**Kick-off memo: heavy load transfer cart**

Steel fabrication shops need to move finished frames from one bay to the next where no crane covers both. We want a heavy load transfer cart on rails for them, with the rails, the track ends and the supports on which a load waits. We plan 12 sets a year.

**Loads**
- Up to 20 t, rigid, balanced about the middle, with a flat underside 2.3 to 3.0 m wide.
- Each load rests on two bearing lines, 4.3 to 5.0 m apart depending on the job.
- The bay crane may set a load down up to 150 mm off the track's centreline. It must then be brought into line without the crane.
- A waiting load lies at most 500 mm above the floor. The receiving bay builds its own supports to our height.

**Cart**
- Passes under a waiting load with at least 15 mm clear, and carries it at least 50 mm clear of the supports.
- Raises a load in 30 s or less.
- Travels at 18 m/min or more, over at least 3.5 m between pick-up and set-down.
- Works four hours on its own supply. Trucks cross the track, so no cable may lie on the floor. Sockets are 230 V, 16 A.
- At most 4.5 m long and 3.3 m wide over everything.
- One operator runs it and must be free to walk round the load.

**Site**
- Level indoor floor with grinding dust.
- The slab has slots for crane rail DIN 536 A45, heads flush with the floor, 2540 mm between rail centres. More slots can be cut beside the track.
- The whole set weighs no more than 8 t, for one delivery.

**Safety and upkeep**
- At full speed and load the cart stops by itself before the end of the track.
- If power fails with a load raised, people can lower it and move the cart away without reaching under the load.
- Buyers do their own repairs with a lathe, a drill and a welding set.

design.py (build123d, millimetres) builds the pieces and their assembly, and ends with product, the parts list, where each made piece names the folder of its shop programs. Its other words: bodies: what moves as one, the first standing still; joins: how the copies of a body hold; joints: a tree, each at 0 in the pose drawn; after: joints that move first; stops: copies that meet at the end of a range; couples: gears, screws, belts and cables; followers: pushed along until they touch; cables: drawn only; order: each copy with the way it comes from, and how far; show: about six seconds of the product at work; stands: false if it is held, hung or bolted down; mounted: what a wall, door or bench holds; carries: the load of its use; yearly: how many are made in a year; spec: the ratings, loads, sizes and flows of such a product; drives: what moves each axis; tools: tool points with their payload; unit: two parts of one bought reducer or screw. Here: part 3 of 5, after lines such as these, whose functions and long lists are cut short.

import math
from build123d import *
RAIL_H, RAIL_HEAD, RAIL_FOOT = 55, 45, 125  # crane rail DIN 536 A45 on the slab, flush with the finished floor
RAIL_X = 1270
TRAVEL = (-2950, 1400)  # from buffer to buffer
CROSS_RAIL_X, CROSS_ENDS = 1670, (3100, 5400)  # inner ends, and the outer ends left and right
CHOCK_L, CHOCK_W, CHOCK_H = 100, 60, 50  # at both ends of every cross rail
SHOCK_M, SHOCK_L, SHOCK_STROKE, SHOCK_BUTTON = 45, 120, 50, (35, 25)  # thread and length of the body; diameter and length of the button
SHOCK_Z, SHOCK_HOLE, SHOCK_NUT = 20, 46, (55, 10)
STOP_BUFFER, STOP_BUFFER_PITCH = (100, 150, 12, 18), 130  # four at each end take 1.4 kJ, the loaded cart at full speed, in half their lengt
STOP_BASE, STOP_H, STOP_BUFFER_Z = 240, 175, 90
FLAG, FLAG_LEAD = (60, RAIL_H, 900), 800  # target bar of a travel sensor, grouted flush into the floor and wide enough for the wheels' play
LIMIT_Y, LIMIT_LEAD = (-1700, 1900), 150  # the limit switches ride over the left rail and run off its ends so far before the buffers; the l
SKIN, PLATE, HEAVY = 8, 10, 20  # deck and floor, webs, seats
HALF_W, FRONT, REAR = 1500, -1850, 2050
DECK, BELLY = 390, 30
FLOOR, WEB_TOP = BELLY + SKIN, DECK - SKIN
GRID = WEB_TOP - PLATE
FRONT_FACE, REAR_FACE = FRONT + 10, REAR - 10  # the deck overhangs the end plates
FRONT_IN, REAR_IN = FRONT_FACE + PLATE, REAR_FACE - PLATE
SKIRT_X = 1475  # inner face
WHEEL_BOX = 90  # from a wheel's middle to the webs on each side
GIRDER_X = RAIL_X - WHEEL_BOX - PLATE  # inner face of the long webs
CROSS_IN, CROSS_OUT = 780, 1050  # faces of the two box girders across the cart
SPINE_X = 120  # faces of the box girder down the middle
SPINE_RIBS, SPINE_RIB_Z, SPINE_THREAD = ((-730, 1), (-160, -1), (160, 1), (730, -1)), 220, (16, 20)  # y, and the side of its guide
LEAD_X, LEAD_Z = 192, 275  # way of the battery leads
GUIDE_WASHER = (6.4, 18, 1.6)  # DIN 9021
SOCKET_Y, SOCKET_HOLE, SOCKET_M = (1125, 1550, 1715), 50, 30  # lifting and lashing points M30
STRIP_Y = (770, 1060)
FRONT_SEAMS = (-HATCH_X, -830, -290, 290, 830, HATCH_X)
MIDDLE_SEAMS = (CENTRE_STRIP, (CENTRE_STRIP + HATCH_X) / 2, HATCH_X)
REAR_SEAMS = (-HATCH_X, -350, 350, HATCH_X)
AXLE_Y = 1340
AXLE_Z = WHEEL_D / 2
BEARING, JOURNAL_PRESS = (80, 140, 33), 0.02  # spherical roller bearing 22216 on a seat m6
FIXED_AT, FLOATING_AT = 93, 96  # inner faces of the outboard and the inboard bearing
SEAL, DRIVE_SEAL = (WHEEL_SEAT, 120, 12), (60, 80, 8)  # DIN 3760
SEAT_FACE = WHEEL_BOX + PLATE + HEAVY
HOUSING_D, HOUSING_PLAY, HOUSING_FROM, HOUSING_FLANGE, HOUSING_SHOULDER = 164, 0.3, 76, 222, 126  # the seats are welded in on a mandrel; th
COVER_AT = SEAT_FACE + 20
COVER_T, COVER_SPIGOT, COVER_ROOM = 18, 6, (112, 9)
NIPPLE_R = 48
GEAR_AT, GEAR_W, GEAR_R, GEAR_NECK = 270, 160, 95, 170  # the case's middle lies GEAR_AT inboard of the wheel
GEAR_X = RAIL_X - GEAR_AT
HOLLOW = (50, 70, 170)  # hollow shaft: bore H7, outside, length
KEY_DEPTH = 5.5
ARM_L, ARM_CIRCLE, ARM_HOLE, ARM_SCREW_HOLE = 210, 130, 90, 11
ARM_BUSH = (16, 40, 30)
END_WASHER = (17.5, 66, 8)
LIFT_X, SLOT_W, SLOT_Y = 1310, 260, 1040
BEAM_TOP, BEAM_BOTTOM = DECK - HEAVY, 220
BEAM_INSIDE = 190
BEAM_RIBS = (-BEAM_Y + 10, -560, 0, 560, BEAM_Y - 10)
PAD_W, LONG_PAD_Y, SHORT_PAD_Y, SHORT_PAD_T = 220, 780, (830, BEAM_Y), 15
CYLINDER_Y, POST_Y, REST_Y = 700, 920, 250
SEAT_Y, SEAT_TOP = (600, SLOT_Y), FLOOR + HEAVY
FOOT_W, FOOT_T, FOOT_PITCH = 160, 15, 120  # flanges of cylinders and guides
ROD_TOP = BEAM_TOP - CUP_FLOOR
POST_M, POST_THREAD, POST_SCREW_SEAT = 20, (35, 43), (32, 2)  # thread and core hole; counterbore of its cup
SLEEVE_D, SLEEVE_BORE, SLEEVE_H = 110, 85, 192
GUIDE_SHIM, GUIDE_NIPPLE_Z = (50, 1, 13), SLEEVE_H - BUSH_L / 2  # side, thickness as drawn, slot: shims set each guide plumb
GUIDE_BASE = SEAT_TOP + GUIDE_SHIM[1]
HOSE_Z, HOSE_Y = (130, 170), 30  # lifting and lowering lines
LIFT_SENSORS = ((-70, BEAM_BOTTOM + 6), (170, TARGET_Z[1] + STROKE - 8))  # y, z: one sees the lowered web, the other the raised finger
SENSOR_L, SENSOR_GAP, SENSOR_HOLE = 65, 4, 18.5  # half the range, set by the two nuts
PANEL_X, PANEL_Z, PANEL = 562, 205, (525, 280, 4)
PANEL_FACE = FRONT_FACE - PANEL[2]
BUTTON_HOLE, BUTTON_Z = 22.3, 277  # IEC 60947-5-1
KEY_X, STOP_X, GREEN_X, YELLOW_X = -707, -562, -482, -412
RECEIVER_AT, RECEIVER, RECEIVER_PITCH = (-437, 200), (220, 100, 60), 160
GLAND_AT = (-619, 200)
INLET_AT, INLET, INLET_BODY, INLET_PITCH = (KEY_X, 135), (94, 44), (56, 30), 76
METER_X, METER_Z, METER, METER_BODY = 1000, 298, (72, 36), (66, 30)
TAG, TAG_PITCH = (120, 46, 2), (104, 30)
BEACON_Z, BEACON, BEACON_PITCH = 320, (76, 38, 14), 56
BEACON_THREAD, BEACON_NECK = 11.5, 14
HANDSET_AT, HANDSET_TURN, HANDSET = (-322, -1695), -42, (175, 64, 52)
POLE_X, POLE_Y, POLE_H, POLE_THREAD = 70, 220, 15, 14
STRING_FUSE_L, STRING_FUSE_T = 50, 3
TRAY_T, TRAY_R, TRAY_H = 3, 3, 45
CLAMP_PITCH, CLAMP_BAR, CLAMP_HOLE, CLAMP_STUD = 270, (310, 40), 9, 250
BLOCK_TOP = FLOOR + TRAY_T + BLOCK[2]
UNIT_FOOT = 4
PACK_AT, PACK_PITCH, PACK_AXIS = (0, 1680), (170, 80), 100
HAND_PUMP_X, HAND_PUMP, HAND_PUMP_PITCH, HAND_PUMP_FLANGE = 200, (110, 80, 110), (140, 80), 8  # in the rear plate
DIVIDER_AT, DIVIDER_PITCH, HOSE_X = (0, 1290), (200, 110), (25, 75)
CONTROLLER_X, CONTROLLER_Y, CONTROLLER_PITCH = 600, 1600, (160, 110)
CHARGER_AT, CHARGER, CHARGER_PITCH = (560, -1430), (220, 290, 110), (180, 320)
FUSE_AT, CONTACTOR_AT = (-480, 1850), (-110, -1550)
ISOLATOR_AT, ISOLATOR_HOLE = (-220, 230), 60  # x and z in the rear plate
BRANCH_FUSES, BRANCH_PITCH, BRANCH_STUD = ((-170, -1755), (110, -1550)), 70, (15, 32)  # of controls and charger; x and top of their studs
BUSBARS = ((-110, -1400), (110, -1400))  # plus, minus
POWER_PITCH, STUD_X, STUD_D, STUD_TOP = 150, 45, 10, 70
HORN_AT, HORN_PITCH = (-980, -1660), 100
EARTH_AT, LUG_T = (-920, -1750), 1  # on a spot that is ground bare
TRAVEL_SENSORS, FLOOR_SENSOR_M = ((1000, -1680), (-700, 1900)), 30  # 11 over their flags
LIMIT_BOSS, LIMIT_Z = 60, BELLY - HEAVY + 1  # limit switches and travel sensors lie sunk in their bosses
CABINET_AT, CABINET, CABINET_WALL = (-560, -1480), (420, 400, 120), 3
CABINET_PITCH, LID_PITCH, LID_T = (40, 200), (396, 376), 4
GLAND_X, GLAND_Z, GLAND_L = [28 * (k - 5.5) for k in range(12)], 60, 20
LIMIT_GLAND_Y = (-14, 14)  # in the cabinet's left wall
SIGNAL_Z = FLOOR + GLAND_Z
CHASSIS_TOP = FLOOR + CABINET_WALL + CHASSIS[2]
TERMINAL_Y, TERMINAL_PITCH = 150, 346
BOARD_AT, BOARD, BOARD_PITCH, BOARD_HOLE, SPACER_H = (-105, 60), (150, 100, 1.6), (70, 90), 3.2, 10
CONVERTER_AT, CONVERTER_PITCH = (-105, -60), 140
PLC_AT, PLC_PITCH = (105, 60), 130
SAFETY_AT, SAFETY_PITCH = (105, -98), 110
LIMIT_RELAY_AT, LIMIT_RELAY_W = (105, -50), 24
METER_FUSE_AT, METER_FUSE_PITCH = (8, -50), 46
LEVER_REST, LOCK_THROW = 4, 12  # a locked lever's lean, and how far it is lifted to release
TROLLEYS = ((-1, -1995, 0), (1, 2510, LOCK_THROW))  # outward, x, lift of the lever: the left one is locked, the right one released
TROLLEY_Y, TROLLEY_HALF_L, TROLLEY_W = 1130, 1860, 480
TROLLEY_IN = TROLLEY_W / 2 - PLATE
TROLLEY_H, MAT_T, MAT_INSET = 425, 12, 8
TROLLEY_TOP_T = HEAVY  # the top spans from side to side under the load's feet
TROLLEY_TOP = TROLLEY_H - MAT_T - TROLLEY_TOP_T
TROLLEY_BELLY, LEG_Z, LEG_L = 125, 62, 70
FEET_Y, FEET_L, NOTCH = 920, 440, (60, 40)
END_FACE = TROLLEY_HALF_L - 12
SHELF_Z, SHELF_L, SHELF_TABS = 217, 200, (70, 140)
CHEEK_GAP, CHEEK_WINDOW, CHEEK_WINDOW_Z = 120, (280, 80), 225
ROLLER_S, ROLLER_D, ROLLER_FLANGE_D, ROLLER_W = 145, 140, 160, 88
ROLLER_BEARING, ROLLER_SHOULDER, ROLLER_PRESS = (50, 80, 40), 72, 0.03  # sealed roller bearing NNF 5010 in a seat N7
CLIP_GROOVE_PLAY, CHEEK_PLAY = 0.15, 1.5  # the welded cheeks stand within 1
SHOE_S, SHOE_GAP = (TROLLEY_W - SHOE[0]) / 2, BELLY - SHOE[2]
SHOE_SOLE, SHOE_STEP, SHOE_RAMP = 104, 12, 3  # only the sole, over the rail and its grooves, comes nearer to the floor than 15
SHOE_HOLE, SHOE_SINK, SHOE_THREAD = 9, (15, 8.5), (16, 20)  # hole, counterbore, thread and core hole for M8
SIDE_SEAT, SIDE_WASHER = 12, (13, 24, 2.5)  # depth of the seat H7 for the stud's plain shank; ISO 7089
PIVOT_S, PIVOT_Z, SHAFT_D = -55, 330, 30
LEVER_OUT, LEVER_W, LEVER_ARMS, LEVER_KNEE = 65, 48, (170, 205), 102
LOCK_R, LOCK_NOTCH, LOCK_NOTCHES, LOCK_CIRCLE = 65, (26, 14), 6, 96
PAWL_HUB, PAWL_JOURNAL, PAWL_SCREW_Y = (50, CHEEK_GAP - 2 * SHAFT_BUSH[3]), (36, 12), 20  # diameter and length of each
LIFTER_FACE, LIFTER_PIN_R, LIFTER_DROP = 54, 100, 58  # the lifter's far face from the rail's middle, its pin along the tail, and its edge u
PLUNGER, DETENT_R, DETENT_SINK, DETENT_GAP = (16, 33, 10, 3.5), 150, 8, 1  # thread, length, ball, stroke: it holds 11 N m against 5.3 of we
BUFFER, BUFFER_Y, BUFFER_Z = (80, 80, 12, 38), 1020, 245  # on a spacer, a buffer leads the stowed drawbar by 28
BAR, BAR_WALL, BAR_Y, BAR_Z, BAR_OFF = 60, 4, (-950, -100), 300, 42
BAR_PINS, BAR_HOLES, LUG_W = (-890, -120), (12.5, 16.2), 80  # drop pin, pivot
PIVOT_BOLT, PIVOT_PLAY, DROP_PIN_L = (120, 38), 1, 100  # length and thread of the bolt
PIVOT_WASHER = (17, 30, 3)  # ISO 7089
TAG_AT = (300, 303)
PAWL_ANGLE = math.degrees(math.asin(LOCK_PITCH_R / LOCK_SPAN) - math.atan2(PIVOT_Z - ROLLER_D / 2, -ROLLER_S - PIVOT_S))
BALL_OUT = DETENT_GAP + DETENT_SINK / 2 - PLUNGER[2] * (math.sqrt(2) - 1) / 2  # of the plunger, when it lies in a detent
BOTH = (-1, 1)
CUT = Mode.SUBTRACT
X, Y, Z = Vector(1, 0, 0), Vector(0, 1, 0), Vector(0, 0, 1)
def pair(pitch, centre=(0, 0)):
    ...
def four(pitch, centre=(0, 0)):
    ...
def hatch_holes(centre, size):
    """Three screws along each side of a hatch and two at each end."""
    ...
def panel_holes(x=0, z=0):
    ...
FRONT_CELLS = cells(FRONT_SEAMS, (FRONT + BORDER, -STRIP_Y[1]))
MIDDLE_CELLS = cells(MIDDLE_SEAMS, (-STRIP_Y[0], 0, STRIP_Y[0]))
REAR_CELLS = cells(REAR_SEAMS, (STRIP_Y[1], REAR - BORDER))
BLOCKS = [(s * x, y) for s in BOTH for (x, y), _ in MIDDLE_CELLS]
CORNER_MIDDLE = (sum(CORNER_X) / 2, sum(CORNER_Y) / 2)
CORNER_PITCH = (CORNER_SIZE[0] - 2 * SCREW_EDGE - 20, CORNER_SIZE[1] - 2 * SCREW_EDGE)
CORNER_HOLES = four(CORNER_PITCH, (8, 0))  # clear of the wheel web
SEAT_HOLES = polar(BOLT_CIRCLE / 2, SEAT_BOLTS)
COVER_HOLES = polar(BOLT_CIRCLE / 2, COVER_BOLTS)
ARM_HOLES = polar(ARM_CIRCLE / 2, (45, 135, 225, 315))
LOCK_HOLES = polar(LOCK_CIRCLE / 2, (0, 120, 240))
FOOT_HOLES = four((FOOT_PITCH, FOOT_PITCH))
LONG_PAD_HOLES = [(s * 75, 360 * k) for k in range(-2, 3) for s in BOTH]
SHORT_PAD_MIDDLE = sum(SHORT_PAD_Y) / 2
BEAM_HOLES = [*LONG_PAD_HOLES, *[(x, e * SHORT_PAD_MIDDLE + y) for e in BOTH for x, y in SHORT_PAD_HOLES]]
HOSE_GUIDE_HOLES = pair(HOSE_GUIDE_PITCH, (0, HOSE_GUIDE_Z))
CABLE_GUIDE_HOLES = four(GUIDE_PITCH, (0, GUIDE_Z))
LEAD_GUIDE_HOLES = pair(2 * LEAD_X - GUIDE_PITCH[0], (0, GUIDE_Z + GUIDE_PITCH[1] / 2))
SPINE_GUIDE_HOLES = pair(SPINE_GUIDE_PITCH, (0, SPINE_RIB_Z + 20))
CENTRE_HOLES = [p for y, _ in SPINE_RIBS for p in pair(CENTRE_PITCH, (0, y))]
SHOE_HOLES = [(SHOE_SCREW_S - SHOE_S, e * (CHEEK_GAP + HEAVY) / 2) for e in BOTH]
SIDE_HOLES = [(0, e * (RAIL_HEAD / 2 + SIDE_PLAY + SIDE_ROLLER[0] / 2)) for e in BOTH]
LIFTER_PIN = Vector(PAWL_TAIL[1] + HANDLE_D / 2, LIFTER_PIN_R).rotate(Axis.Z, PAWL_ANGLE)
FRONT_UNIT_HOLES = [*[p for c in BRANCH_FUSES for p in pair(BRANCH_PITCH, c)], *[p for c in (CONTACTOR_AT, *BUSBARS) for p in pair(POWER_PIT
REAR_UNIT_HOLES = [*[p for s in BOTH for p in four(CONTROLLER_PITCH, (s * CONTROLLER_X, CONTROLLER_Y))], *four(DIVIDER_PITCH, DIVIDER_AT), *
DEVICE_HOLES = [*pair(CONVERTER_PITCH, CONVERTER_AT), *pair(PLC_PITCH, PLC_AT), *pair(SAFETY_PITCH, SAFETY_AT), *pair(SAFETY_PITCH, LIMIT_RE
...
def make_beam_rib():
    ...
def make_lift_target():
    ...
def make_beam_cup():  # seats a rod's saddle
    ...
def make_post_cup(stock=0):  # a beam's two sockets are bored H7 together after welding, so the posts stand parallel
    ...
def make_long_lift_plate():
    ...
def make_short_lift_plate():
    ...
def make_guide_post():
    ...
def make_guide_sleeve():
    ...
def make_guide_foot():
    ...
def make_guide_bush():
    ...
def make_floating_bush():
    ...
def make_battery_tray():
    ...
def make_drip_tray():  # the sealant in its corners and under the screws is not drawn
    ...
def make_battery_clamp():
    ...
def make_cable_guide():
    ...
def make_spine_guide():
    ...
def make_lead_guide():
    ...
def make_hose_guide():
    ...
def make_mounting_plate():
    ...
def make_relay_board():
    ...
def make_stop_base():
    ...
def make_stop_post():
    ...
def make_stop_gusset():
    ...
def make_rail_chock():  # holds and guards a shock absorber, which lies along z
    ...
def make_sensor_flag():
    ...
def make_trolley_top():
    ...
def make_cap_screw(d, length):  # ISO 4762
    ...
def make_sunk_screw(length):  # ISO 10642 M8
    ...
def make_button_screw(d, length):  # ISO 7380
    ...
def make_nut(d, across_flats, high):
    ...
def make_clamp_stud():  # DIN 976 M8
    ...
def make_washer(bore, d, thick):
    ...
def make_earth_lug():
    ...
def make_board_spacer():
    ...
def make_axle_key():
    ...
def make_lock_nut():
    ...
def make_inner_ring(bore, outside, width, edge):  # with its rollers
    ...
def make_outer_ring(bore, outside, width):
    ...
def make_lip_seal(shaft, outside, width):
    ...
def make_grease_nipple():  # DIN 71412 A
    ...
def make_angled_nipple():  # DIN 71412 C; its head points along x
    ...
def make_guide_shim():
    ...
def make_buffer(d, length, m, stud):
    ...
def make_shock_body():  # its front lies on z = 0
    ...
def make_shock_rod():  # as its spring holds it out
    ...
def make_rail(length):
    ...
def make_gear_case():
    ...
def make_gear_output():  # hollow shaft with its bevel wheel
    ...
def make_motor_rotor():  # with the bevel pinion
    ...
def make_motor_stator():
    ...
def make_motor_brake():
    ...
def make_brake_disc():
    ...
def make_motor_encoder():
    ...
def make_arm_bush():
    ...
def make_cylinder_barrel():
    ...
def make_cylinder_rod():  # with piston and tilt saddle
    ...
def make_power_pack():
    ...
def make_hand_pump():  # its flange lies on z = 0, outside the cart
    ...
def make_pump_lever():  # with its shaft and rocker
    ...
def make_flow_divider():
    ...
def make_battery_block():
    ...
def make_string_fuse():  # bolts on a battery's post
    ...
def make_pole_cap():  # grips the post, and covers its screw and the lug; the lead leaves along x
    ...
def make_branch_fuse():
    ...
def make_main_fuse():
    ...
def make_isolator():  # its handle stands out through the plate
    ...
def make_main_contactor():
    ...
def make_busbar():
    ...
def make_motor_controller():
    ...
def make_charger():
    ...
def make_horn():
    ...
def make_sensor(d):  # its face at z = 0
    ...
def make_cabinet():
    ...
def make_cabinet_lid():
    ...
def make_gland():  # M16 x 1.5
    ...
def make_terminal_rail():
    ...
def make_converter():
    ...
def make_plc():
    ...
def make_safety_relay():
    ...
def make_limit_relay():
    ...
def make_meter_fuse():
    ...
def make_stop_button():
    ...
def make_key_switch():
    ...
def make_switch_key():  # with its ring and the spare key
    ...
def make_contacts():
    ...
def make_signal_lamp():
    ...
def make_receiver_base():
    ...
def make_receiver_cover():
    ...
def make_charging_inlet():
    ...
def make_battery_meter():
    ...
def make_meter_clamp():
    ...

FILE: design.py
def make_warning_lamp():
    with BuildPart() as piece:
        with BuildSketch():
            RectangleRounded(*BEACON[:2], 6)
        extrude(amount=BEACON[2])
        fillet(piece.edges().group_by(Axis.Z)[-1], 4)
        for x, y in pair(BEACON_PITCH):
            rod(4, (x, y, 0), Z, BEACON_THREAD, CUT)
        rod(11.5, (0, 0, 0), -Z, BEACON_NECK)  # leads the cable through the plate
    return piece.part


def make_handset():
    l, w, h = HANDSET
    with BuildPart() as piece:
        block(-l / 2 + 10, l / 2 - 10, -w / 2 + 4, w / 2 - 4, 3, h - 8)
        for e in BOTH:
            with BuildSketch(Plane.YZ.offset(e * l / 2)):
                rect(-w / 2, w / 2, 0, h, 10)  # rubber bumper
            extrude(amount=-e * 26)
        rod(22, (l / 2, 0, h / 2), X, 12)  # stop button and strap eye
        rod(20, (l / 2 - 13, -12, h), Z, 3)  # on switch, with its toggle
        block(l / 2 - 21, l / 2 - 5, -14, -10, h, h + 8)
    return piece.part


def make_handset_keys():
    l, w, h = HANDSET
    with BuildPart() as piece:
        block(-l / 2 + 32, l / 2 - 32, -w / 2 + 9, w / 2 - 9, h - 8, h - 6)
        with Locations((0, 0, h - 4.5)):
            with GridLocations(26, 22, 4, 2):
                Cylinder(7.5, 3)
    return piece.part


# ================================================================ where each copy lies; left before right, front before rear
def point(x, y, z):
    return [x, y, z + RAIL_H]


def at(x, y, z, up=Z, right=None):
    """A place whose z axis points along up; where that lies level, its y axis points upward."""
    return Plane(point(x, y, z), x_dir=right or (X if up.Z else Z.cross(up)), z_dir=up).location


def lying(z, thickness, s=1, e=1, x=0, y=0):
    """A flat plate with its underside at z; s = -1 turns it over to the left, e = -1 to the front."""
    return at(x, y, z + thickness * (s != e), s * e * Z, s * X)


def along(x, thickness, y=0, e=1, z=0):
    """An upright plate along the track, with its middle at x."""
    return at(x - e * thickness / 2, y, z, e * X)


def across(y, thickness, x=0, s=1, z=0):
    """An upright plate across the track, with its middle at y."""
    return at(x, y + s * thickness / 2, z, -s * Y)


def spread(places, points, z=0):
    return [place * Pos(x, y, z) for place in places for x, y in points]


def on_floor(*points, z=FLOOR):
    return [at(x, y, z) for x, y in points]


def on_front(*points, y=PANEL_FACE):
    return [at(x, y, z, -Y) for x, z in points]


OVER = Rot(0, 180, 0)
SUNK = -0.04  # a countersunk head lies just under the face
CORNERS = [(s, e) for s in BOTH for e in BOTH]
TRACK_ENDS = (FRONT_FACE + TRAVEL[0] - STOP_BUFFER[1], REAR_FACE + TRAVEL[1] + STOP_BUFFER[1])
RAIL_ENDS = [y + end - e * LIMIT_LEAD for y, end, e in zip(LIMIT_Y, TRAVEL, BOTH)]
LIMITS = [(-RAIL_X, y) for y in LIMIT_Y]
BOX_Y = [TROLLEY_Y + e * FEET_Y for e in BOTH]
CHOCKS = [(s * x, y, s * way) for s, end in zip(BOTH, CROSS_ENDS) for x, way in ((end, 1), (CROSS_RAIL_X, -1)) for y in BOX_Y]  # outer, inner; the way of its back
SHOCKS = [at(x + way * SHOCK_BUTTON[1], y, SHOCK_Z, -way * X) for x, y, way in CHOCKS]  # pressed home, a button stands at its rail's end, and a trolley clears the cart by 70
STOPS = [at(s * RAIL_X, TRACK_ENDS[e > 0], 0, Z, e * X) for s, e in CORNERS]

TRACK = {
    "Main rail": [at(s * RAIL_X, RAIL_ENDS[0], 0) for s in BOTH],
    "Left cross rail": [at(-CROSS_RAIL_X, y, 0, Z, Y) for y in BOX_Y],
    "Right cross rail": [at(CROSS_RAIL_X, y, 0, Z, -Y) for y in BOX_Y],
    "Chock base": [at(x, y, -RAIL_H, Z, -way * Y) for x, y, way in CHOCKS],
    "Rail chock": spread(SHOCKS, [(0, 0)], -SHOCK_NUT[1]),
    "Shock absorber": SHOCKS,
    "Shock absorber nut": [p * Pos(0, 0, -z) for p in SHOCKS for z in (SHOCK_NUT[1], 2 * SHOCK_NUT[1] + CHOCK_L)],
    "Stop base": [p * Pos(0, 0, -RAIL_H) for p in STOPS],
    "Stop post": [p * Pos(0, HEAVY, 0) * Rot(90, 0, 0) for p in STOPS],
    "Stop gusset": [p * Plane((-HEAVY / 2, HEAVY, HEAVY - RAIL_H), x_dir=Y, z_dir=X).location for p in STOPS],
    "Stop buffer": spread([p * Rot(90, 0, 0) for p in STOPS], pair(STOP_BUFFER_PITCH, (0, STOP_BUFFER_Z))),
    "Sensor flag": [at(x, y + end - e * (FLAG_LEAD - FLAG[2] / 2), -RAIL_H) for (x, y), end, e in zip(TRAVEL_SENSORS, TRAVEL, BOTH)],
}
SHOCK_RODS = {"Shock absorber rod": SHOCKS}

FRAME = {
    "Middle floor": [at(0, 0, BELLY)],
    "Front floor": [at(0, 0, BELLY)],
    "Rear floor": [at(0, 0, BELLY)],
    "Bottom strip": [lying(BELLY, SKIN, s) for s in BOTH],
    "Switch boss": on_floor(*LIMITS, *TRAVEL_SENSORS, z=BELLY - HEAVY),
    "Long web": [along(s * (GIRDER_X + PLATE / 2), PLATE) for s in BOTH],
    "Cross web": [across(y, PLATE) for y in (-CROSS_OUT + PLATE / 2, -CROSS_IN - PLATE / 2, CROSS_IN + PLATE / 2, CROSS_OUT - PLATE / 2)],
    "Spine web": [along(s * (SPINE_X - PLATE / 2), PLATE) for s in BOTH],
    "Spine rib": [across(y, HEAVY) for y, _ in SPINE_RIBS],
    "Trough end": [across(e * (CROSS_OUT - PLATE / 2), PLATE, s=s) for s, e in CORNERS],
    "Trough rib": [across(e * REST_Y, HEAVY, s=s) for s, e in CORNERS],
    "Cylinder seat": [lying(FLOOR, HEAVY, s, e) for s, e in CORNERS],
    "Front wheel web": [along(s * (RAIL_X + WHEEL_BOX + PLATE / 2), PLATE, e=-1) for s in BOTH],
    "Rear wheel web": [along(s * (RAIL_X + WHEEL_BOX + PLATE / 2), PLATE) for s in BOTH],
    "Seat plate": [along(s * (RAIL_X + side * (SEAT_FACE - HEAVY / 2)), HEAVY, e * AXLE_Y, s * side) for side in BOTH for s, e in CORNERS],
    "Lifting socket": [at(s * RAIL_X, e * y, WEB_TOP) for s, e in CORNERS for y in SOCKET_Y],
    "Torque lug": [along(s * (GEAR_X - GEAR_W / 2 + (ARM_BUSH[2] - HEAVY) / 2 + HEAVY / 2), HEAVY, AXLE_Y - ARM_L, z=AXLE_Z) for s in BOTH],
    "Front plate": [at(0, FRONT_IN, 0, -Y)],
    "Rear plate": [at(0, REAR_IN, 0, Y)],
    "Towing eye": [at(0, y, FLOOR, Z, e * X) for y, e in zip((FRONT_FACE, REAR_FACE), BOTH)],
    "Skirt": [along(s * (SKIRT_X + PLATE / 2), PLATE) for s in BOTH],
    "Corner ledge": [lying(GRID, PLATE, s, y=e * (CORNER_MIDDLE[1] + k * CORNER_PITCH[1] / 2)) for s, e in CORNERS for k in BOTH],
    "Front rib": [along(x, PLATE) for x in FRONT_SEAMS[1:-1]],
    "Middle rib": [along(s * MIDDLE_SEAMS[1], PLATE) for s in BOTH],
    "Short rib": [across(0, PLATE, s * x, s) for s in BOTH for x in (SPINE_X, MIDDLE_SEAMS[1] + PLATE / 2)],
    "Rear rib": [along(x, PLATE) for x in REAR_SEAMS[1:-1]],
    "Front grid": [at(0, 0, GRID)],
    "Middle grid": [lying(GRID, PLATE, s, s) for s in BOTH],
    "Rear grid": [at(0, 0, GRID)],
    "Deck strip": [lying(WEB_TOP, SKIN, s) for s in BOTH],
    "Cross strip": [lying(WEB_TOP, SKIN, e, e) for e in BOTH],
    "Deck border": [lying(WEB_TOP, SKIN, e, e, y=y) for e, y in zip(BOTH, (FRONT, REAR))],
}

HATCH_FIELDS = [*FRONT_CELLS, *[((s * x, y), size) for s in BOTH for (x, y), size in MIDDLE_CELLS], *REAR_CELLS]
CORNER_COVERS = [at(s * CORNER_MIDDLE[0], e * CORNER_MIDDLE[1], WEB_TOP, Z, s * X) for s, e in CORNERS]
COVERS = {
    "Narrow hatch": on_floor(FRONT_CELLS[0][0], FRONT_CELLS[4][0], z=WEB_TOP),
    "Front hatch": on_floor(FRONT_CELLS[1][0], FRONT_CELLS[3][0], z=WEB_TOP),
    "Power hatch": on_floor(FRONT_CELLS[2][0], z=WEB_TOP),
    "Battery hatch": on_floor(*BLOCKS, z=WEB_TOP),
    "Drive hatch": on_floor(REAR_CELLS[0][0], REAR_CELLS[2][0], z=WEB_TOP),
    "Pump hatch": on_floor(REAR_CELLS[1][0], z=WEB_TOP),
    "Corner cover": CORNER_COVERS,
    "Centre strip": [at(0, 0, WEB_TOP)],
    "Hatch screw": on_floor(*[p for field in HATCH_FIELDS for p in hatch_holes(*field)], *CENTRE_HOLES, z=DECK + SUNK) + spread(CORNER_COVERS, CORNER_HOLES, SKIN + SUNK),
}

WHEELS = [at(s * RAIL_X, e * AXLE_Y, AXLE_Z, s * X) for s, e in CORNERS]
IDLE, DRIVEN = WHEELS[::2], WHEELS[1::2]
HOUSINGS = [wheel * turn for wheel in WHEELS for turn in (OVER, Pos())]  # inboard, outboard
BEARINGS = [p * Pos(0, 0, z) for p, z in zip(HOUSINGS, 4 * (FLOATING_AT, FIXED_AT))]
SEALED = [wheel * OVER for wheel in DRIVEN]
BLIND = WHEELS + [wheel * OVER for wheel in IDLE]
GEARS = [at(s * GEAR_X, AXLE_Y, AXLE_Z) for s in BOTH]
ARMS = [along(s * (GEAR_X - GEAR_W / 2 - HEAVY / 2), HEAVY, AXLE_Y, z=AXLE_Z) for s in BOTH]
ARM_EYES = [at(s * (GEAR_X - GEAR_W / 2 + (ARM_BUSH[2] - HEAVY) / 2), AXLE_Y - ARM_L, AXLE_Z, -s * X) for s in BOTH]
COVER_TOP = COVER_AT + COVER_T

WHEEL_SET = {
    "Wheel": WHEELS,
    "Bearing inner ring": BEARINGS,
    "Lock nut": [p * Pos(0, 0, BEARING[2]) for p in BEARINGS],
}
DRIVE_SET = {
    "Drive axle": DRIVEN,
    "Axle key": [p * Plane((0, HOLLOW[0] / 2 - KEY_DEPTH, -GEAR_AT), x_dir=Z, z_dir=Y).location for p in DRIVEN],
    "Gearbox output": GEARS,
    "End washer": [p * Pos(0, 0, GEAR_AT + HOLLOW[2] / 2) for p in SEALED],
    "Axle screw, thread lock": [p * Pos(0, 0, GEAR_AT + HOLLOW[2] / 2 + END_WASHER[2]) for p in SEALED],
}
ROTOR = {"Motor rotor": GEARS, "Brake disc": GEARS}

RUNNING_GEAR = {
    "Bearing housing": HOUSINGS,
    "Bearing outer ring": BEARINGS,
    "Axle seal": [p * Pos(0, 0, HOUSING_FROM + SEAL[2]) * OVER for p in HOUSINGS],  # the lip faces the wheel: it keeps dirt out and lets spent grease pass
    "Locating ring": [p * Pos(0, 0, FIXED_AT + BEARING[2]) for p in WHEELS],
    "Blind cover": BLIND,
    "Seal cover": SEALED,
    "Drive seal": [p * Pos(0, 0, COVER_TOP) * OVER for p in SEALED],
    "Cover screw": spread(HOUSINGS, COVER_HOLES, COVER_TOP),
    "Housing screw": spread(HOUSINGS, SEAT_HOLES, COVER_TOP),
    "Grease nipple": spread(BLIND, [(0, NIPPLE_R)], COVER_TOP),
    "Angled nipple": [p * Pos(0, NIPPLE_R, COVER_TOP) * Rot(0, 0, 90) for p in SEALED],  # points up, past the gearbox
    "Gearbox case": GEARS,
    "Motor stator": GEARS,
    "Motor brake": GEARS,
    "Motor encoder": GEARS,
    "Torque arm": ARMS,
    "Arm screw, thread lock": spread([at(s * (GEAR_X - GEAR_W / 2 - HEAVY), AXLE_Y, AXLE_Z, -s * X) for s in BOTH], ARM_HOLES),
    "Arm bush": ARM_EYES,
    "Arm bolt, thread lock": [p * Pos(0, 0, ARM_BUSH[2]) for p in ARM_EYES],
}

BEAMS = [at(s * LIFT_X, 0, 0) for s in BOTH]
CYLINDERS = [at(s * LIFT_X, e * CYLINDER_Y, SEAT_TOP, Z, e * X) for s, e in CORNERS]
GUIDES = [at(s * LIFT_X, e * POST_Y, GUIDE_BASE, Z, s * X) for s, e in CORNERS]
TARGET_FACE = LIFT_X - BEAM_INSIDE / 2 - HEAVY
LIFT = {
    "Beam top": spread(BEAMS, [(0, 0)], BEAM_TOP),
    "Beam web": [along(s * LIFT_X + side * (BEAM_INSIDE + HEAVY) / 2, HEAVY) for s in BOTH for side in BOTH],
    "Beam rib": [across(y, PLATE, s * LIFT_X) for s in BOTH for y in BEAM_RIBS],
    "Beam cup": spread(BEAMS, [(0, e * CYLINDER_Y) for e in BOTH], BEAM_TOP),
    "Post cup": spread(BEAMS, [(0, e * POST_Y) for e in BOTH], BEAM_TOP),
    "Lift target": [along(s * (TARGET_FACE + PLATE / 2), PLATE) for s in BOTH],
    "Guide post": spread(BEAMS, [(0, e * POST_Y) for e in BOTH], ROD_TOP),
    "Post screw, thread lock": spread(BEAMS, [(0, e * POST_Y) for e in BOTH], BEAM_TOP - POST_SCREW_SEAT[1]),
    "Cylinder rod": CYLINDERS,
    "Rod screw, thread lock": spread(BEAMS, [(0, e * CYLINDER_Y) for e in BOTH], BEAM_TOP),
    "Long lift plate": spread(BEAMS, [(0, 0)], DECK),
    "Short lift plate": spread(BEAMS, [(0, e * SHORT_PAD_MIDDLE) for e in BOTH], DECK),
    "Long plate screw": spread(BEAMS, LONG_PAD_HOLES, DECK + SKIN + SUNK),
    "Short plate screw": spread(BEAMS, BEAM_HOLES[len(LONG_PAD_HOLES):], DECK + SHORT_PAD_T + SUNK),
}
SENSOR_FACE = TARGET_FACE - SENSOR_GAP
HAND_PUMP_PLACE = [at(HAND_PUMP_X, REAR_FACE, HOSE_Z[0], Y)]
HYDRAULICS = {
    "Cylinder barrel": CYLINDERS,
    "Guide shim": spread(GUIDES, FOOT_HOLES, -GUIDE_SHIM[1]),
    "Guide foot": GUIDES,
    "Guide sleeve": spread(GUIDES, [(0, 0)], FOOT_T),
    "Guide bush": spread(GUIDES[::2], [(0, 0)], FOOT_T + SLEEVE_H),
    "Floating bush": spread(GUIDES[1::2], [(0, 0)], FOOT_T + SLEEVE_H),
    "Guide nipple": [p * Pos(SLEEVE_D / 2, 0, FOOT_T + GUIDE_NIPPLE_Z) * Rot(0, 90, 0) for p in GUIDES],
    "Foot screw": spread(CYLINDERS + GUIDES, FOOT_HOLES, FOOT_T),
    "Drip tray": on_floor(PACK_AT),
    "Power pack": on_floor(PACK_AT, z=FLOOR + TRAY_T),
    "Pack screw, thread lock": on_floor(*four(PACK_PITCH, PACK_AT), z=FLOOR + TRAY_T + 5),
    "Flow divider": on_floor(DIVIDER_AT),
    "Hand pump": HAND_PUMP_PLACE,
    "Hand pump screw, thread lock": spread(HAND_PUMP_PLACE, four(HAND_PUMP_PITCH), HAND_PUMP_FLANGE),
    "Lift sensor": [at(s * SENSOR_FACE, y, z, -s * X) for s in BOTH for y, z in LIFT_SENSORS],
    "Lift sensor nut": [at(s * x, y, z, s * way * X) for s in BOTH for x, way in ((GIRDER_X, -1), (GIRDER_X + PLATE, 1)) for y, z in LIFT_SENSORS],
}

CHASSIS_AT = on_floor(CABINET_AT, z=CHASSIS_TOP)
HOSE_WALLS = [(s * x, s * way) for s in BOTH for x, way in ((SPINE_X, 1), (GIRDER_X, -1))]  # face, and the way that it looks
HOSE_GUIDES = [at(x, 0, 0, way * X) for x, way in HOSE_WALLS]
LEAD_GUIDES = [at(s * LEAD_X, e * CROSS_IN, 0, -e * Y) for s, e in CORNERS]
GUIDE_FIXINGS = [
    *spread([at(0, e * CROSS_OUT, 0, e * Y) for e in BOTH], CABLE_GUIDE_HOLES, SKIN), *spread(HOSE_GUIDES, HOSE_GUIDE_HOLES, SKIN), *spread(LEAD_GUIDES, LEAD_GUIDE_HOLES, SKIN),
    *spread([at(0, y + way * HEAVY / 2, 0, way * Y) for y, way in SPINE_RIBS], SPINE_GUIDE_HOLES, SKIN),
]
ISOLATOR = [at(ISOLATOR_AT[0], REAR_IN, ISOLATOR_AT[1], -Y)]
POLES_X = [x + s * POLE_X for (x, _), _ in MIDDLE_CELLS[:2] for s in BOTH]
POLES_Y = STRIP_Y[0] / 2 - POLE_Y
POLES = [(s * x, e * POLES_Y) for s, e in CORNERS for x in POLES_X]
PLUS_POLES = [(s * POLES_X[0], s * POLES_Y) for s in BOTH]
CABLE_GUIDES = [across(e * (CROSS_OUT + SKIN / 2), SKIN) for e in BOTH]
ELECTRICS = {
    "Cable guide": CABLE_GUIDES,
    "Hose guide": HOSE_GUIDES,
    "Lead guide": LEAD_GUIDES,
    "Spine guide": [across(y + way * (HEAVY + SKIN) / 2, SKIN) for y, way in SPINE_RIBS],
    "Guide washer": GUIDE_FIXINGS,
    "Guide screw, nylon patch": spread(GUIDE_FIXINGS, [(0, 0)], GUIDE_WASHER[2]),
    "Battery tray": on_floor(*BLOCKS),
    "Battery block": [at(x, y, FLOOR + TRAY_T, Z, X if y < 0 else -X) for x, y in BLOCKS],
    "Battery clamp": on_floor(*BLOCKS, z=BLOCK_TOP),
    "Clamp stud, thread lock": spread(on_floor(*BLOCKS, z=BELLY), pair(CLAMP_PITCH)),
    "Clamp nut": spread(on_floor(*BLOCKS, z=BLOCK_TOP + PLATE), pair(CLAMP_PITCH)),
    "String fuse": [at(x, y, BLOCK_TOP + POLE_H, Z, -s * X) for (x, y), s in zip(PLUS_POLES, BOTH)],
    "Pole screw": [at(*pole, BLOCK_TOP + POLE_H + STRING_FUSE_T * (pole in PLUS_POLES)) for pole in POLES],
    "Pole cap": [at(s * x, e * POLES_Y, BLOCK_TOP, Z, way) for s, e in CORNERS for x, way in zip(POLES_X, (-s * X, s * X, -s * X, -e * Y))],
    "Control fuse": on_floor(BRANCH_FUSES[0]),
    "Charger fuse": on_floor(BRANCH_FUSES[1]),
    "Main fuse": on_floor(FUSE_AT),
    "Isolator": ISOLATOR,
    "Isolator screw, nylon patch": spread(ISOLATOR, pair(POWER_PITCH), UNIT_FOOT),
    "Main contactor": on_floor(CONTACTOR_AT),
    "Busbar": on_floor(*BUSBARS),
    "Charger": on_floor(CHARGER_AT),
    "Horn": on_floor(HORN_AT),
    "Motor controller": on_floor(*pair(2 * CONTROLLER_X, (0, CONTROLLER_Y))),
    "Unit screw, nylon patch": on_floor(*FRONT_UNIT_HOLES, *REAR_UNIT_HOLES, z=FLOOR + UNIT_FOOT),
    "Travel sensor": on_floor(*TRAVEL_SENSORS, z=LIMIT_Z),
    "Travel sensor nut": on_floor(*TRAVEL_SENSORS),
    "Limit switch": on_floor(*LIMITS, z=LIMIT_Z),
    "Limit switch nut": on_floor(*LIMITS),
    "Earth lug": on_floor(EARTH_AT),
    "Earth screw": on_floor(EARTH_AT, z=FLOOR + LUG_T),
    "Control cabinet": on_floor(CABINET_AT),
    "Cabinet gland": [at(CABINET_AT[0] + x, CABINET_AT[1] + e * CABINET[1] / 2, FLOOR + GLAND_Z, e * Y) for e in BOTH for x in GLAND_X]
                     + [at(CABINET_AT[0] - CABINET[0] / 2, CABINET_AT[1] + y, SIGNAL_Z, -X) for y in LIMIT_GLAND_Y],
    "Mounting plate": on_floor(CABINET_AT, z=FLOOR + CABINET_WALL),
    "Cabinet screw": spread(CHASSIS_AT, four(CABINET_PITCH)),
    "Terminal rail": spread(CHASSIS_AT, [(0, e * TERMINAL_Y) for e in BOTH]),
    "Converter": spread(CHASSIS_AT, [CONVERTER_AT]),
    "PLC": spread(CHASSIS_AT, [PLC_AT]),
    "Safety relay": spread(CHASSIS_AT, [SAFETY_AT]),
    "Limit relay": spread(CHASSIS_AT, [LIMIT_RELAY_AT]),
    "Meter fuse": spread(CHASSIS_AT, [METER_FUSE_AT]),
    "Device screw": spread(CHASSIS_AT, DEVICE_HOLES, UNIT_FOOT),
    "Board spacer": spread(CHASSIS_AT, SPACER_HOLES),
    "Relay board": spread(CHASSIS_AT, [BOARD_AT], SPACER_H),
    "Board screw": spread(CHASSIS_AT, SPACER_HOLES, SPACER_H + BOARD[2]),
    "Cabinet lid": on_floor(CABINET_AT, z=FLOOR + CABINET[2]),
    "Lid screw": on_floor(*four(LID_PITCH, CABINET_AT), z=FLOOR + CABINET[2] + LID_T),
}

BEACONS = [at(0, FRONT_FACE, BEACON_Z, -Y), at(0, REAR_FACE, BEACON_Z, Y)]
HANDSET_PLACE = [at(*HANDSET_AT, DECK) * Rot(0, 0, HANDSET_TURN)]
FITTINGS = {
    "Control panel": on_front((-PANEL_X, PANEL_Z), y=FRONT_FACE),
    "Blank panel": on_front((PANEL_X, PANEL_Z), y=FRONT_FACE),
    "Panel screw": on_front(*[p for s in BOTH for p in panel_holes(s * PANEL_X, PANEL_Z)]),
    "Key switch": on_front((KEY_X, BUTTON_Z)),
    "Switch key": on_front((KEY_X, BUTTON_Z)),
    "Key contacts": on_front((KEY_X, BUTTON_Z)),
    "Emergency stop button": on_front((STOP_X, BUTTON_Z)),
    "Stop contacts": on_front((STOP_X, BUTTON_Z)),
    "Green lamp": on_front((GREEN_X, BUTTON_Z)),
    "Yellow lamp": on_front((YELLOW_X, BUTTON_Z)),
    "Panel nut": [at(x, FRONT_FACE, BUTTON_Z, Y) for x in (KEY_X, STOP_X, GREEN_X, YELLOW_X)],
    "Receiver base": on_front(RECEIVER_AT),
    "Receiver cover": on_front(RECEIVER_AT),
    "Receiver screw": [at(x, FRONT_FACE, z, Y) for x, z in pair(RECEIVER_PITCH, RECEIVER_AT)],
    "Panel gland": on_front(GLAND_AT),
    "Gland nut": [at(GLAND_AT[0], FRONT_FACE, GLAND_AT[1], Y)],
    "Charging inlet": on_front(INLET_AT),
    "Inlet screw": on_front(*pair(INLET_PITCH, INLET_AT), y=PANEL_FACE - 4),
    "Battery meter": on_front((-METER_X, METER_Z), y=FRONT_FACE),
    "Meter clamp": on_front((-METER_X, METER_Z), y=FRONT_FACE),
    "Name plate": on_front((METER_X, METER_Z), y=FRONT_FACE),
    "Name plate screw, nylon patch": on_front(*four(TAG_PITCH, (METER_X, METER_Z)), y=FRONT_FACE - TAG[2]),
    "Warning lamp": BEACONS,
    "Lamp screw": spread([p * OVER for p in BEACONS], pair(BEACON_PITCH), PLATE),
    "Handset": HANDSET_PLACE,
    "Handset keys": HANDSET_PLACE,
}

TROLLEY_ENDS = [(out, x, e) for out, x, _ in TROLLEYS for e in BOTH]
LOCK_TURN = {out: 90 + out * PAWL_ANGLE - 180 / LOCK_NOTCHES for out, _, _ in TROLLEYS}  # a notch lies under the pawl
ROLLER_AT = [(out, x + out * s * ROLLER_S, y) for out, x, _ in TROLLEYS for y in BOX_Y for s in (1, -1)]
ROLLERS = [at(x, y, ROLLER_D / 2, -Y) * Rot(0, 0, LOCK_TURN[out]) * Rot(180, 0, 0) for out, x, y in ROLLER_AT]
LOCK_DISCS = [p * Rot(180, 0, 0) * Pos(0, 0, ROLLER_W / 2) for p in ROLLERS[1::2]]  # on the inner wheel of both rails
SHOES = [at(x + out * s * SHOE_S, y, SHOE_GAP, -Z, out * s * X) for out, x, _ in TROLLEYS for y in BOX_Y for s in (1, -1)]
SIDE_STUDS = spread([*SHOES[:2], *SHOES[4:6]], SIDE_HOLES, SIDE_WASHER[2])  # one rail guides; the flanges on the other take the error of gauge
PIVOTS = [(out, x + out * PIVOT_S, lift) for out, x, lift in TROLLEYS]
LOCKS = [(out, x, y, lift) for out, x, lift in PIVOTS for y in BOX_Y]
PLUNGERS = [at(x + out * DETENT_R, BOX_Y[0] + LIFTER_FACE + DETENT_GAP, PIVOT_Z, -Y) for out, x, _ in PIVOTS]
LEVER_FACE = TROLLEY_Y - END_FACE - LEVER_OUT - PLATE
INNER_SIDES = [at(x - out * TROLLEY_W / 2, TROLLEY_Y, 0, -out * X) for out, x, _ in TROLLEYS]
TROLLEY_TAGS = [at(x - out * TROLLEY_W / 2, TROLLEY_Y + TAG_AT[0], TAG_AT[1], -out * X) for out, x, _ in TROLLEYS]
BARS_X = [x - out * (TROLLEY_W / 2 + BAR_OFF) for out, x, _ in TROLLEYS]
DRAWBARS = [at(x, TROLLEY_Y, BAR_Z) for x in BARS_X]
TROLLEY = {
    "Trolley top": [at(x, TROLLEY_Y, TROLLEY_TOP) for _, x, _ in TROLLEYS],
    "Inner side": [along(x - out * (TROLLEY_IN + PLATE / 2), PLATE, TROLLEY_Y) for out, x, _ in TROLLEYS],
    "Outer side": [along(x + out * (TROLLEY_IN + PLATE / 2), PLATE, TROLLEY_Y) for out, x, _ in TROLLEYS],
    "Trolley cheek": [across(y + k * (CHEEK_GAP + HEAVY) / 2, HEAVY, x, out) for out, x, _ in TROLLEYS for y in BOX_Y for k in BOTH],
    "End shelf": [lying(SHELF_Z, PLATE, e, e, x, TROLLEY_Y + e * (END_FACE - PLATE)) for _, x, e in TROLLEY_ENDS],
    "Lever end": [across(TROLLEY_Y - END_FACE + PLATE / 2, PLATE, x, out) for out, x, _ in TROLLEYS],
    "Far end": [across(TROLLEY_Y + END_FACE - PLATE / 2, PLATE, x) for _, x, _ in TROLLEYS],
    "End band": [across(TROLLEY_Y + e * (END_FACE + PLATE / 2), PLATE, x) for _, x, e in TROLLEY_ENDS],
    "End sill": [across(TROLLEY_Y + e * (END_FACE + HEAVY / 2), HEAVY, x) for _, x, e in TROLLEY_ENDS],
    "End belly": [lying(TROLLEY_BELLY, SKIN, e, e, x, TROLLEY_Y) for _, x, e in TROLLEY_ENDS],
    "Middle belly": [at(x, TROLLEY_Y, TROLLEY_BELLY) for _, x, _ in TROLLEYS],
    "Drawbar lug": [p * Pos(0, BAR_PINS[1], z) * Rot(0, 0, 90 - 90 * out) for p, (out, _, _) in zip(DRAWBARS, TROLLEYS) for z in (-PLATE, BAR + PIVOT_PLAY)],
    "Drawbar rest": [across(TROLLEY_Y + BAR_PINS[0], HEAVY, x - out * TROLLEY_W / 2, -out, BAR_Z) for out, x, _ in TROLLEYS],
    "Trolley mat": [lying(TROLLEY_TOP + TROLLEY_TOP_T, MAT_T, e, e, x, TROLLEY_Y) for _, x, e in TROLLEY_ENDS],
    "Pivot bolt": spread(DRAWBARS, [(0, BAR_PINS[1])], BAR + PIVOT_PLAY + PLATE),
    "Pivot washer": [p * OVER for p in spread(DRAWBARS, [(0, BAR_PINS[1])], -PLATE)],
    "Pivot nut": [p * OVER for p in spread(DRAWBARS, [(0, BAR_PINS[1])], -PLATE - PIVOT_WASHER[2])],
    # The buffers meet the side of the next trolley, where several stand on one track.
    "Buffer spacer": spread(INNER_SIDES, pair(2 * BUFFER_Y, (0, BUFFER_Z))),
    "Trolley buffer": spread(INNER_SIDES, pair(2 * BUFFER_Y, (0, BUFFER_Z)), HEAVY),
    "Buffer nut": [p * OVER for p in spread(INNER_SIDES, pair(2 * BUFFER_Y, (0, BUFFER_Z)), -PLATE)],
    "Trolley plate": TROLLEY_TAGS,
    "Trolley plate screw, nylon patch": spread(TROLLEY_TAGS, four(TAG_PITCH), TAG[2]),
    "Shaft bush": [at(x, y, PIVOT_Z, way) for _, x, _ in PIVOTS for y, way in ((TROLLEY_Y - END_FACE, -Y), *[(y - CHEEK_GAP / 2, Y) for y in BOX_Y])],
    "Ball plunger, thread lock": PLUNGERS,
    "Wheel pin": ROLLERS,
    "Wheel spacer": [p * turn * Pos(0, 0, ROLLER_BEARING[2] / 2) for p in ROLLERS for turn in (OVER, Pos())],
    "Roller inner ring": spread(ROLLERS, [(0, 0)], -ROLLER_BEARING[2] / 2),
    "Pin circlip": spread(ROLLERS, [(0, 0)], CHEEK_GAP / 2 + HEAVY + CHEEK_PLAY),
    "Rail shoe": SHOES,
    "Shoe screw, thread lock": spread(SHOES, SHOE_HOLES, -SHOE_STEP - SHOE_SINK[1]),
    "Side roller washer": spread(SIDE_STUDS, [(0, 0)], -SIDE_WASHER[2]),
    "Side roller stud, thread lock": SIDE_STUDS,
}
DRAWBAR = {
    "Drawbar": spread(DRAWBARS, [(0, 0)], BAR / 2),
    "Drawbar eye": spread(DRAWBARS, [(0, BAR_Y[0] - SKIN)], (BAR - HEAVY) / 2),
    "Drawbar end": [p * Pos(0, y, BAR / 2) * Rot(-90 * e, 0, 0) for p in DRAWBARS for y, e in zip(BAR_Y, BOTH)],
}
DROP_PIN = {"Drop pin": spread(DRAWBARS, [(0, BAR_PINS[0])], BAR)}
ROLLER = {
    "Trolley wheel": ROLLERS,
    "Roller outer ring": TROLLEY["Roller inner ring"],
    "Wheel circlip": spread(ROLLERS, [(0, 0)], ROLLER_BEARING[2] / 2),
}
LOCK = {"Lock disc": LOCK_DISCS, "Lock disc screw, thread lock": spread(LOCK_DISCS, LOCK_HOLES, PLATE + SUNK)}
SIDE_ROLLERS = {"Side roller": spread(SIDE_STUDS, [(0, 0)], 0.6)}
BALL = {"Plunger ball": spread(PLUNGERS, [(0, 0)], BALL_OUT - PLUNGER[3])}
HANDLE_AT = [Vector(*LEVER_TIP).rotate(Axis.Z, LEVER_REST + lift) for _, _, lift in PIVOTS]
HUBS = [at(x, y, PIVOT_Z, -Y) * Rot(0, 0, out * lift) for out, x, y, lift in LOCKS]
LEVER = {
    "Lock shaft": [at(x, LEVER_FACE, PIVOT_Z, Y) for _, x, _ in PIVOTS],
    "Lock lever": [across(LEVER_FACE + PLATE / 2, PLATE, x, out, PIVOT_Z) * Rot(0, 0, LEVER_REST + lift) for out, x, lift in PIVOTS],
    "Lever handle": [at(x + out * tip.X, LEVER_FACE + PLATE, PIVOT_Z + tip.Y, -Y) for (out, x, _), tip in zip(PIVOTS, HANDLE_AT)],
    "Pawl hub": HUBS,
    "Pawl lifter": [across(y + LIFTER_FACE - PLATE / 2, PLATE, x, out, PIVOT_Z) * Rot(0, 0, lift) for out, x, y, lift in LOCKS],
    "Lifter pin": [hub * Pos(out * LIFTER_PIN.X, LIFTER_PIN.Y, -LIFTER_FACE) for hub, (out, *_) in zip(HUBS, LOCKS)],
    "Pawl set screw, thread lock": [hub * Pos(0, -SHAFT_D / 2 - 12, e * PAWL_SCREW_Y) * Rot(90, 0, 0) for hub in HUBS for e in BOTH],
}
PAWL = {"Pawl": [across(y - (PAWL_HUB[1] - PAWL_JOURNAL[1]) / 2, PLATE, x, out, PIVOT_Z) * Rot(0, 0, PAWL_ANGLE + lift) for out, x, y, lift in LOCKS]}

CART = {**FRAME, **COVERS, **RUNNING_GEAR, **HYDRAULICS, **ELECTRICS, **FITTINGS}
PLACES = {**TRACK, **SHOCK_RODS, **CART, "Hand pump lever": HAND_PUMP_PLACE, **WHEEL_SET, "Idle axle": IDLE, **DRIVE_SET, **ROTOR, **LIFT, **TROLLEY, **DRAWBAR, **DROP_PIN, **ROLLER, **SIDE_ROLLERS, **LOCK, **LEVER, **PAWL, **BALL}


def placed(name, piece):
    return [place * piece for place in PLACES[name]]


if __name__ == "__main__":
    assembly = Compound(children=[
        *placed("Main rail", make_rail(RAIL_ENDS[1] - RAIL_ENDS[0])),  # Main rail
        *placed("Left cross rail", make_rail(CROSS_ENDS[0] - CROSS_RAIL_X)),  # Left cross rail
        *placed("Right cross rail", make_rail(CROSS_ENDS[1] - CROSS_RAIL_X)),  # Right cross rail
        *placed("Stop base", make_stop_base()),  # Stop base
        *placed("Stop post", make_stop_post()),  # Stop post
        *placed("Stop gusset", make_stop_gusset()),  # Stop gusset
        *placed("Sensor flag", make_sensor_flag()),  # Sensor flag
        *placed("Chock base", make_stop_base()),  # Chock base
        *placed("Rail chock", make_rail_chock()),  # Rail chock
        *placed("Shock absorber", make_shock_body()),  # Shock absorber
        *placed("Shock absorber rod", make_shock_rod()),  # Shock absorber rod
        *placed("Shock absorber nut", make_nut(SHOCK_M, *SHOCK_NUT)),  # Shock absorber nut
        *placed("Stop buffer", make_buffer(*STOP_BUFFER)),  # Stop buffer
        *placed("Middle floor", make_middle_floor()),  # Middle floor
        *placed("Front floor", make_front_floor()),  # Front floor
        *placed("Rear floor", make_rear_floor()),  # Rear floor
        *placed("Bottom strip", make_bottom_strip()),  # Bottom strip
        *placed("Switch boss", make_switch_boss()),  # Switch boss
        *placed("Long web", make_long_web()),  # Long web
        *placed("Cross web", make_cross_web()),  # Cross web
        *placed("Spine web", make_spine_web()),  # Spine web
        *placed("Spine rib", make_spine_rib()),  # Spine rib
        *placed("Trough end", make_trough_end()),  # Trough end
        *placed("Trough rib", make_trough_rib()),  # Trough rib
        *placed("Cylinder seat", make_cylinder_seat()),  # Cylinder seat
        *placed("Front wheel web", make_front_wheel_web()),  # Front wheel web
        *placed("Rear wheel web", make_rear_wheel_web()),  # Rear wheel web
        *placed("Seat plate", make_seat_plate()),  # Seat plate
        *placed("Lifting socket", make_lifting_socket()),  # Lifting socket
        *placed("Torque lug", make_torque_lug()),  # Torque lug
        *placed("Front plate", make_front_plate()),  # Front plate
        *placed("Rear plate", make_rear_plate()),  # Rear plate
        *placed("Towing eye", make_towing_eye()),  # Towing eye
        *placed("Skirt", make_skirt()),  # Skirt
        *placed("Corner ledge", make_corner_ledge()),  # Corner ledge
        *placed("Front rib", make_front_rib()),  # Front rib
        *placed("Middle rib", make_middle_rib()),  # Middle rib
        *placed("Short rib", make_short_rib()),  # Short rib
        *placed("Rear rib", make_rear_rib()),  # Rear rib
        *placed("Front grid", make_front_grid()),  # Front grid
        *placed("Middle grid", make_middle_grid()),  # Middle grid
        *placed("Rear grid", make_rear_grid()),  # Rear grid
        *placed("Deck strip", make_deck_strip()),  # Deck strip
        *placed("Cross strip", make_cross_strip()),  # Cross strip
        *placed("Centre strip", make_centre_strip()),  # Centre strip
        *placed("Deck border", make_deck_border()),  # Deck border
        *placed("Narrow hatch", make_narrow_hatch()),  # Narrow hatch
        *placed("Front hatch", make_front_hatch()),  # Front hatch
        *placed("Power hatch", make_power_hatch()),  # Power hatch
        *placed("Battery hatch", make_battery_hatch()),  # Battery hatch
        *placed("Drive hatch", make_drive_hatch()),  # Drive hatch
        *placed("Pump hatch", make_pump_hatch()),  # Pump hatch
        *placed("Corner cover", make_corner_cover()),  # Corner cover
        *placed("Hatch screw", make_sunk_screw(20)),  # Hatch screw
        *placed("Wheel", make_wheel()),  # Wheel
        *placed("Idle axle", make_idle_axle()),  # Idle axle
        *placed("Drive axle", make_drive_axle()),  # Drive axle
        *placed("Bearing inner ring", make_inner_ring(*BEARING, 2)),  # Bearing inner ring
        *placed("Bearing outer ring", make_outer_ring(*BEARING)),  # Bearing outer ring
        *placed("Lock nut", make_lock_nut()),  # Lock nut
        *placed("Bearing housing", make_bearing_housing()),  # Bearing housing
        *placed("Blind cover", make_blind_cover()),  # Blind cover
        *placed("Seal cover", make_seal_cover()),  # Seal cover
        *placed("Locating ring", make_locating_ring()),  # Locating ring
        *placed("End washer", make_end_washer()),  # End washer
        *placed("Torque arm", make_torque_arm()),  # Torque arm
        *placed("Axle seal", make_lip_seal(*SEAL)),  # Axle seal
        *placed("Drive seal", make_lip_seal(*DRIVE_SEAL)),  # Drive seal
        *placed("Cover screw", make_cap_screw(12, 35)),  # Cover screw
        *placed("Housing screw", make_cap_screw(12, 55)),  # Housing screw
        *placed("Grease nipple", make_grease_nipple()),  # Grease nipple
        *placed("Angled nipple", make_angled_nipple()),  # Angled nipple
        *placed("Axle key", make_axle_key()),  # Axle key
        *placed("Gearbox case", make_gear_case()),  # Gearbox case
        *placed("Gearbox output", make_gear_output()),  # Gearbox output
        *placed("Motor stator", make_motor_stator()),  # Motor stator
        *placed("Motor rotor", make_motor_rotor()),  # Motor rotor
        *placed("Motor brake", make_motor_brake()),  # Motor brake
        *placed("Brake disc", make_brake_disc()),  # Brake disc
        *placed("Motor encoder", make_motor_encoder()),  # Motor encoder
        *placed("Axle screw, thread lock", make_cap_screw(16, 40)),  # Axle screw, thread lock

        *placed("Arm screw, thread lock", make_cap_screw(10, 35)),  # Arm screw, thread lock
        *placed("Arm bolt, thread lock", make_cap_screw(16, 50)),  # Arm bolt, thread lock
        *placed("Arm bush", make_arm_bush()),  # Arm bush
        *placed("Beam top", make_beam_top()),  # Beam top
        *placed("Beam web", make_beam_web()),  # Beam web
        *placed("Beam rib", make_beam_rib()),  # Beam rib
        *placed("Beam cup", make_beam_cup()),  # Beam cup
        *placed("Post cup", make_post_cup()),  # Post cup
        *placed("Lift target", make_lift_target()),  # Lift target
        *placed("Guide foot", make_guide_foot()),  # Guide foot
        *placed("Guide sleeve", make_guide_sleeve()),  # Guide sleeve
        *placed("Guide post", make_guide_post()),  # Guide post
        *placed("Guide bush", make_guide_bush()),  # Guide bush
        *placed("Floating bush", make_floating_bush()),  # Floating bush
        *placed("Guide nipple", make_grease_nipple()),  # Guide nipple
        *placed("Guide shim", make_guide_shim()),  # Guide shim
        *placed("Long lift plate", make_long_lift_plate()),  # Long lift plate
        *placed("Short lift plate", make_short_lift_plate()),  # Short lift plate
        *placed("Post screw, thread lock", make_cap_screw(POST_M, 40)),  # Post screw, thread lock
        *placed("Rod screw, thread lock", make_cap_screw(16, 35)),  # Rod screw, thread lock
        *placed("Long plate screw", make_sunk_screw(20)),  # Long plate screw
        *placed("Short plate screw", make_sunk_screw(30)),  # Short plate screw
        *placed("Foot screw", make_cap_screw(12, 30)),  # Foot screw
        *placed("Cylinder barrel", make_cylinder_barrel()),  # Cylinder barrel
        *placed("Cylinder rod", make_cylinder_rod()),  # Cylinder rod
        *placed("Drip tray", make_drip_tray()),  # Drip tray
        *placed("Battery tray", make_battery_tray()),  # Battery tray
        *placed("Battery clamp", make_battery_clamp()),  # Battery clamp
        *placed("Cable guide", make_cable_guide()),  # Cable guide
        *placed("Hose guide", make_hose_guide()),  # Hose guide
        *placed("Lead guide", make_lead_guide()),  # Lead guide
        *placed("Spine guide", make_spine_guide()),  # Spine guide
        *placed("Guide washer", make_washer(*GUIDE_WASHER)),  # Guide washer
        *placed("Guide screw, nylon patch", make_cap_screw(6, 20)),  # Guide screw, nylon patch
        *placed("Mounting plate", make_mounting_plate()),  # Mounting plate
        *placed("Power pack", make_power_pack()),  # Power pack
        *placed("Pack screw, thread lock", make_cap_screw(8, 16)),  # Pack screw, thread lock
        *placed("Flow divider", make_flow_divider()),  # Flow divider
        *placed("Hand pump", make_hand_pump()),  # Hand pump
        *placed("Hand pump lever", make_pump_lever()),  # Hand pump lever
        *placed("Hand pump screw, thread lock", make_cap_screw(8, 20)),  # Hand pump screw, thread lock
        *placed("Lift sensor", make_sensor(18)),  # Lift sensor
        *placed("Lift sensor nut", make_nut(18, 24, 4)),  # Lift sensor nut
        *placed("Travel sensor", make_sensor(FLOOR_SENSOR_M)),  # Travel sensor
        *placed("Travel sensor nut", make_nut(FLOOR_SENSOR_M, 36, 5)),  # Travel sensor nut
        *placed("Limit switch", make_sensor(FLOOR_SENSOR_M)),  # Limit switch
        *placed("Limit switch nut", make_nut(FLOOR_SENSOR_M, 36, 5)),  # Limit switch nut
        *placed("Battery block", make_battery_block()),  # Battery block
        *placed("Pole screw", make_cap_screw(8, 12)),  # Pole screw
        *placed("Pole cap", make_pole_cap()),  # Pole cap
        *placed("String fuse", make_string_fuse()),  # String fuse
        *placed("Control fuse", make_branch_fuse()),  # Control fuse
        *placed("Charger fuse", make_branch_fuse()),  # Charger fuse
        *placed("Clamp stud, thread lock", make_clamp_stud()),  # Clamp stud, thread lock
        *placed("Clamp nut", make_nut(8, 13, 9.2)),  # Clamp nut
        *placed("Main fuse", make_main_fuse()),  # Main fuse
        *placed("Isolator", make_isolator()),  # Isolator
        *placed("Isolator screw, nylon patch", make_cap_screw(6, 12)),  # Isolator screw, nylon patch
        *placed("Main contactor", make_main_contactor()),  # Main contactor
        *placed("Busbar", make_busbar()),  # Busbar
        *placed("Charger", make_charger()),  # Charger
        *placed("Horn", make_horn()),  # Horn
        *placed("Motor controller", make_motor_controller()),  # Motor controller
        *placed("Unit screw, nylon patch", make_cap_screw(6, 12)),  # Unit screw, nylon patch
        *placed("Earth lug", make_earth_lug()),  # Earth lug
        *placed("Earth screw", make_cap_screw(6, 8)),  # Earth screw
        *placed("Control cabinet", make_cabinet()),  # Control cabinet
        *placed("Cabinet lid", make_cabinet_lid()),  # Cabinet lid
        *placed("Cabinet gland", make_gland()),  # Cabinet gland
        *placed("Cabinet screw", make_cap_screw(6, 16)),  # Cabinet screw
        *placed("Lid screw", make_cap_screw(6, 16)),  # Lid screw
        *placed("Device screw", make_cap_screw(4, 8)),  # Device screw
        *placed("Terminal rail", make_terminal_rail()),  # Terminal rail
        *placed("Converter", make_converter()),  # Converter
        *placed("PLC", make_plc()),  # PLC
        *placed("Safety relay", make_safety_relay()),  # Safety relay
        *placed("Limit relay", make_limit_relay()),  # Limit relay
        *placed("Meter fuse", make_meter_fuse()),  # Meter fuse
        *placed("Board spacer", make_board_spacer()),  # Board spacer
        *placed("Relay board", make_relay_board()),  # Relay board
        *placed("Board screw", make_button_screw(3, 6)),  # Board screw
        *placed("Control panel", make_control_panel()),  # Control panel
        *placed("Blank panel", make_blank_panel()),  # Blank panel
        *placed("Name plate", make_name_plate()),  # Name plate
        *placed("Panel screw", make_button_screw(6, 12)),  # Panel screw
        *placed("Key switch", make_key_switch()),  # Key switch
        *placed("Switch key", make_switch_key()),  # Switch key
        *placed("Key contacts", make_contacts()),  # Key contacts
        *placed("Emergency stop button", make_stop_button()),  # Emergency stop button
        *placed("Stop contacts", make_contacts()),  # Stop contacts
        *placed("Green lamp", make_signal_lamp()),  # Green lamp
        *placed("Yellow lamp", make_signal_lamp()),  # Yellow lamp
        *placed("Panel nut", make_nut(22, 27, 5)),  # Panel nut
        *placed("Receiver base", make_receiver_base()),  # Receiver base
        *placed("Receiver cover", make_receiver_cover()),  # Receiver cover
        *placed("Receiver screw", make_cap_screw(4, 12)),  # Receiver screw
        *placed("Panel gland", make_gland()),  # Panel gland
        *placed("Gland nut", make_nut(16, 22, 4)),  # Gland nut
        *placed("Charging inlet", make_charging_inlet()),  # Charging inlet
        *placed("Inlet screw", make_button_screw(4, 8)),  # Inlet screw
        *placed("Battery meter", make_battery_meter()),  # Battery meter
        *placed("Meter clamp", make_meter_clamp()),  # Meter clamp
        *placed("Name plate screw, nylon patch", make_button_screw(4, 8)),  # Name plate screw, nylon patch
        *placed("Warning lamp", make_warning_lamp()),  # Warning lamp
        *placed("Lamp screw", make_cap_screw(4, 20)),  # Lamp screw
        *placed("Handset", make_handset()),  # Handset
        *placed("Handset keys", make_handset_keys()),  # Handset keys
        *placed("Trolley top", make_trolley_top()),  # Trolley top
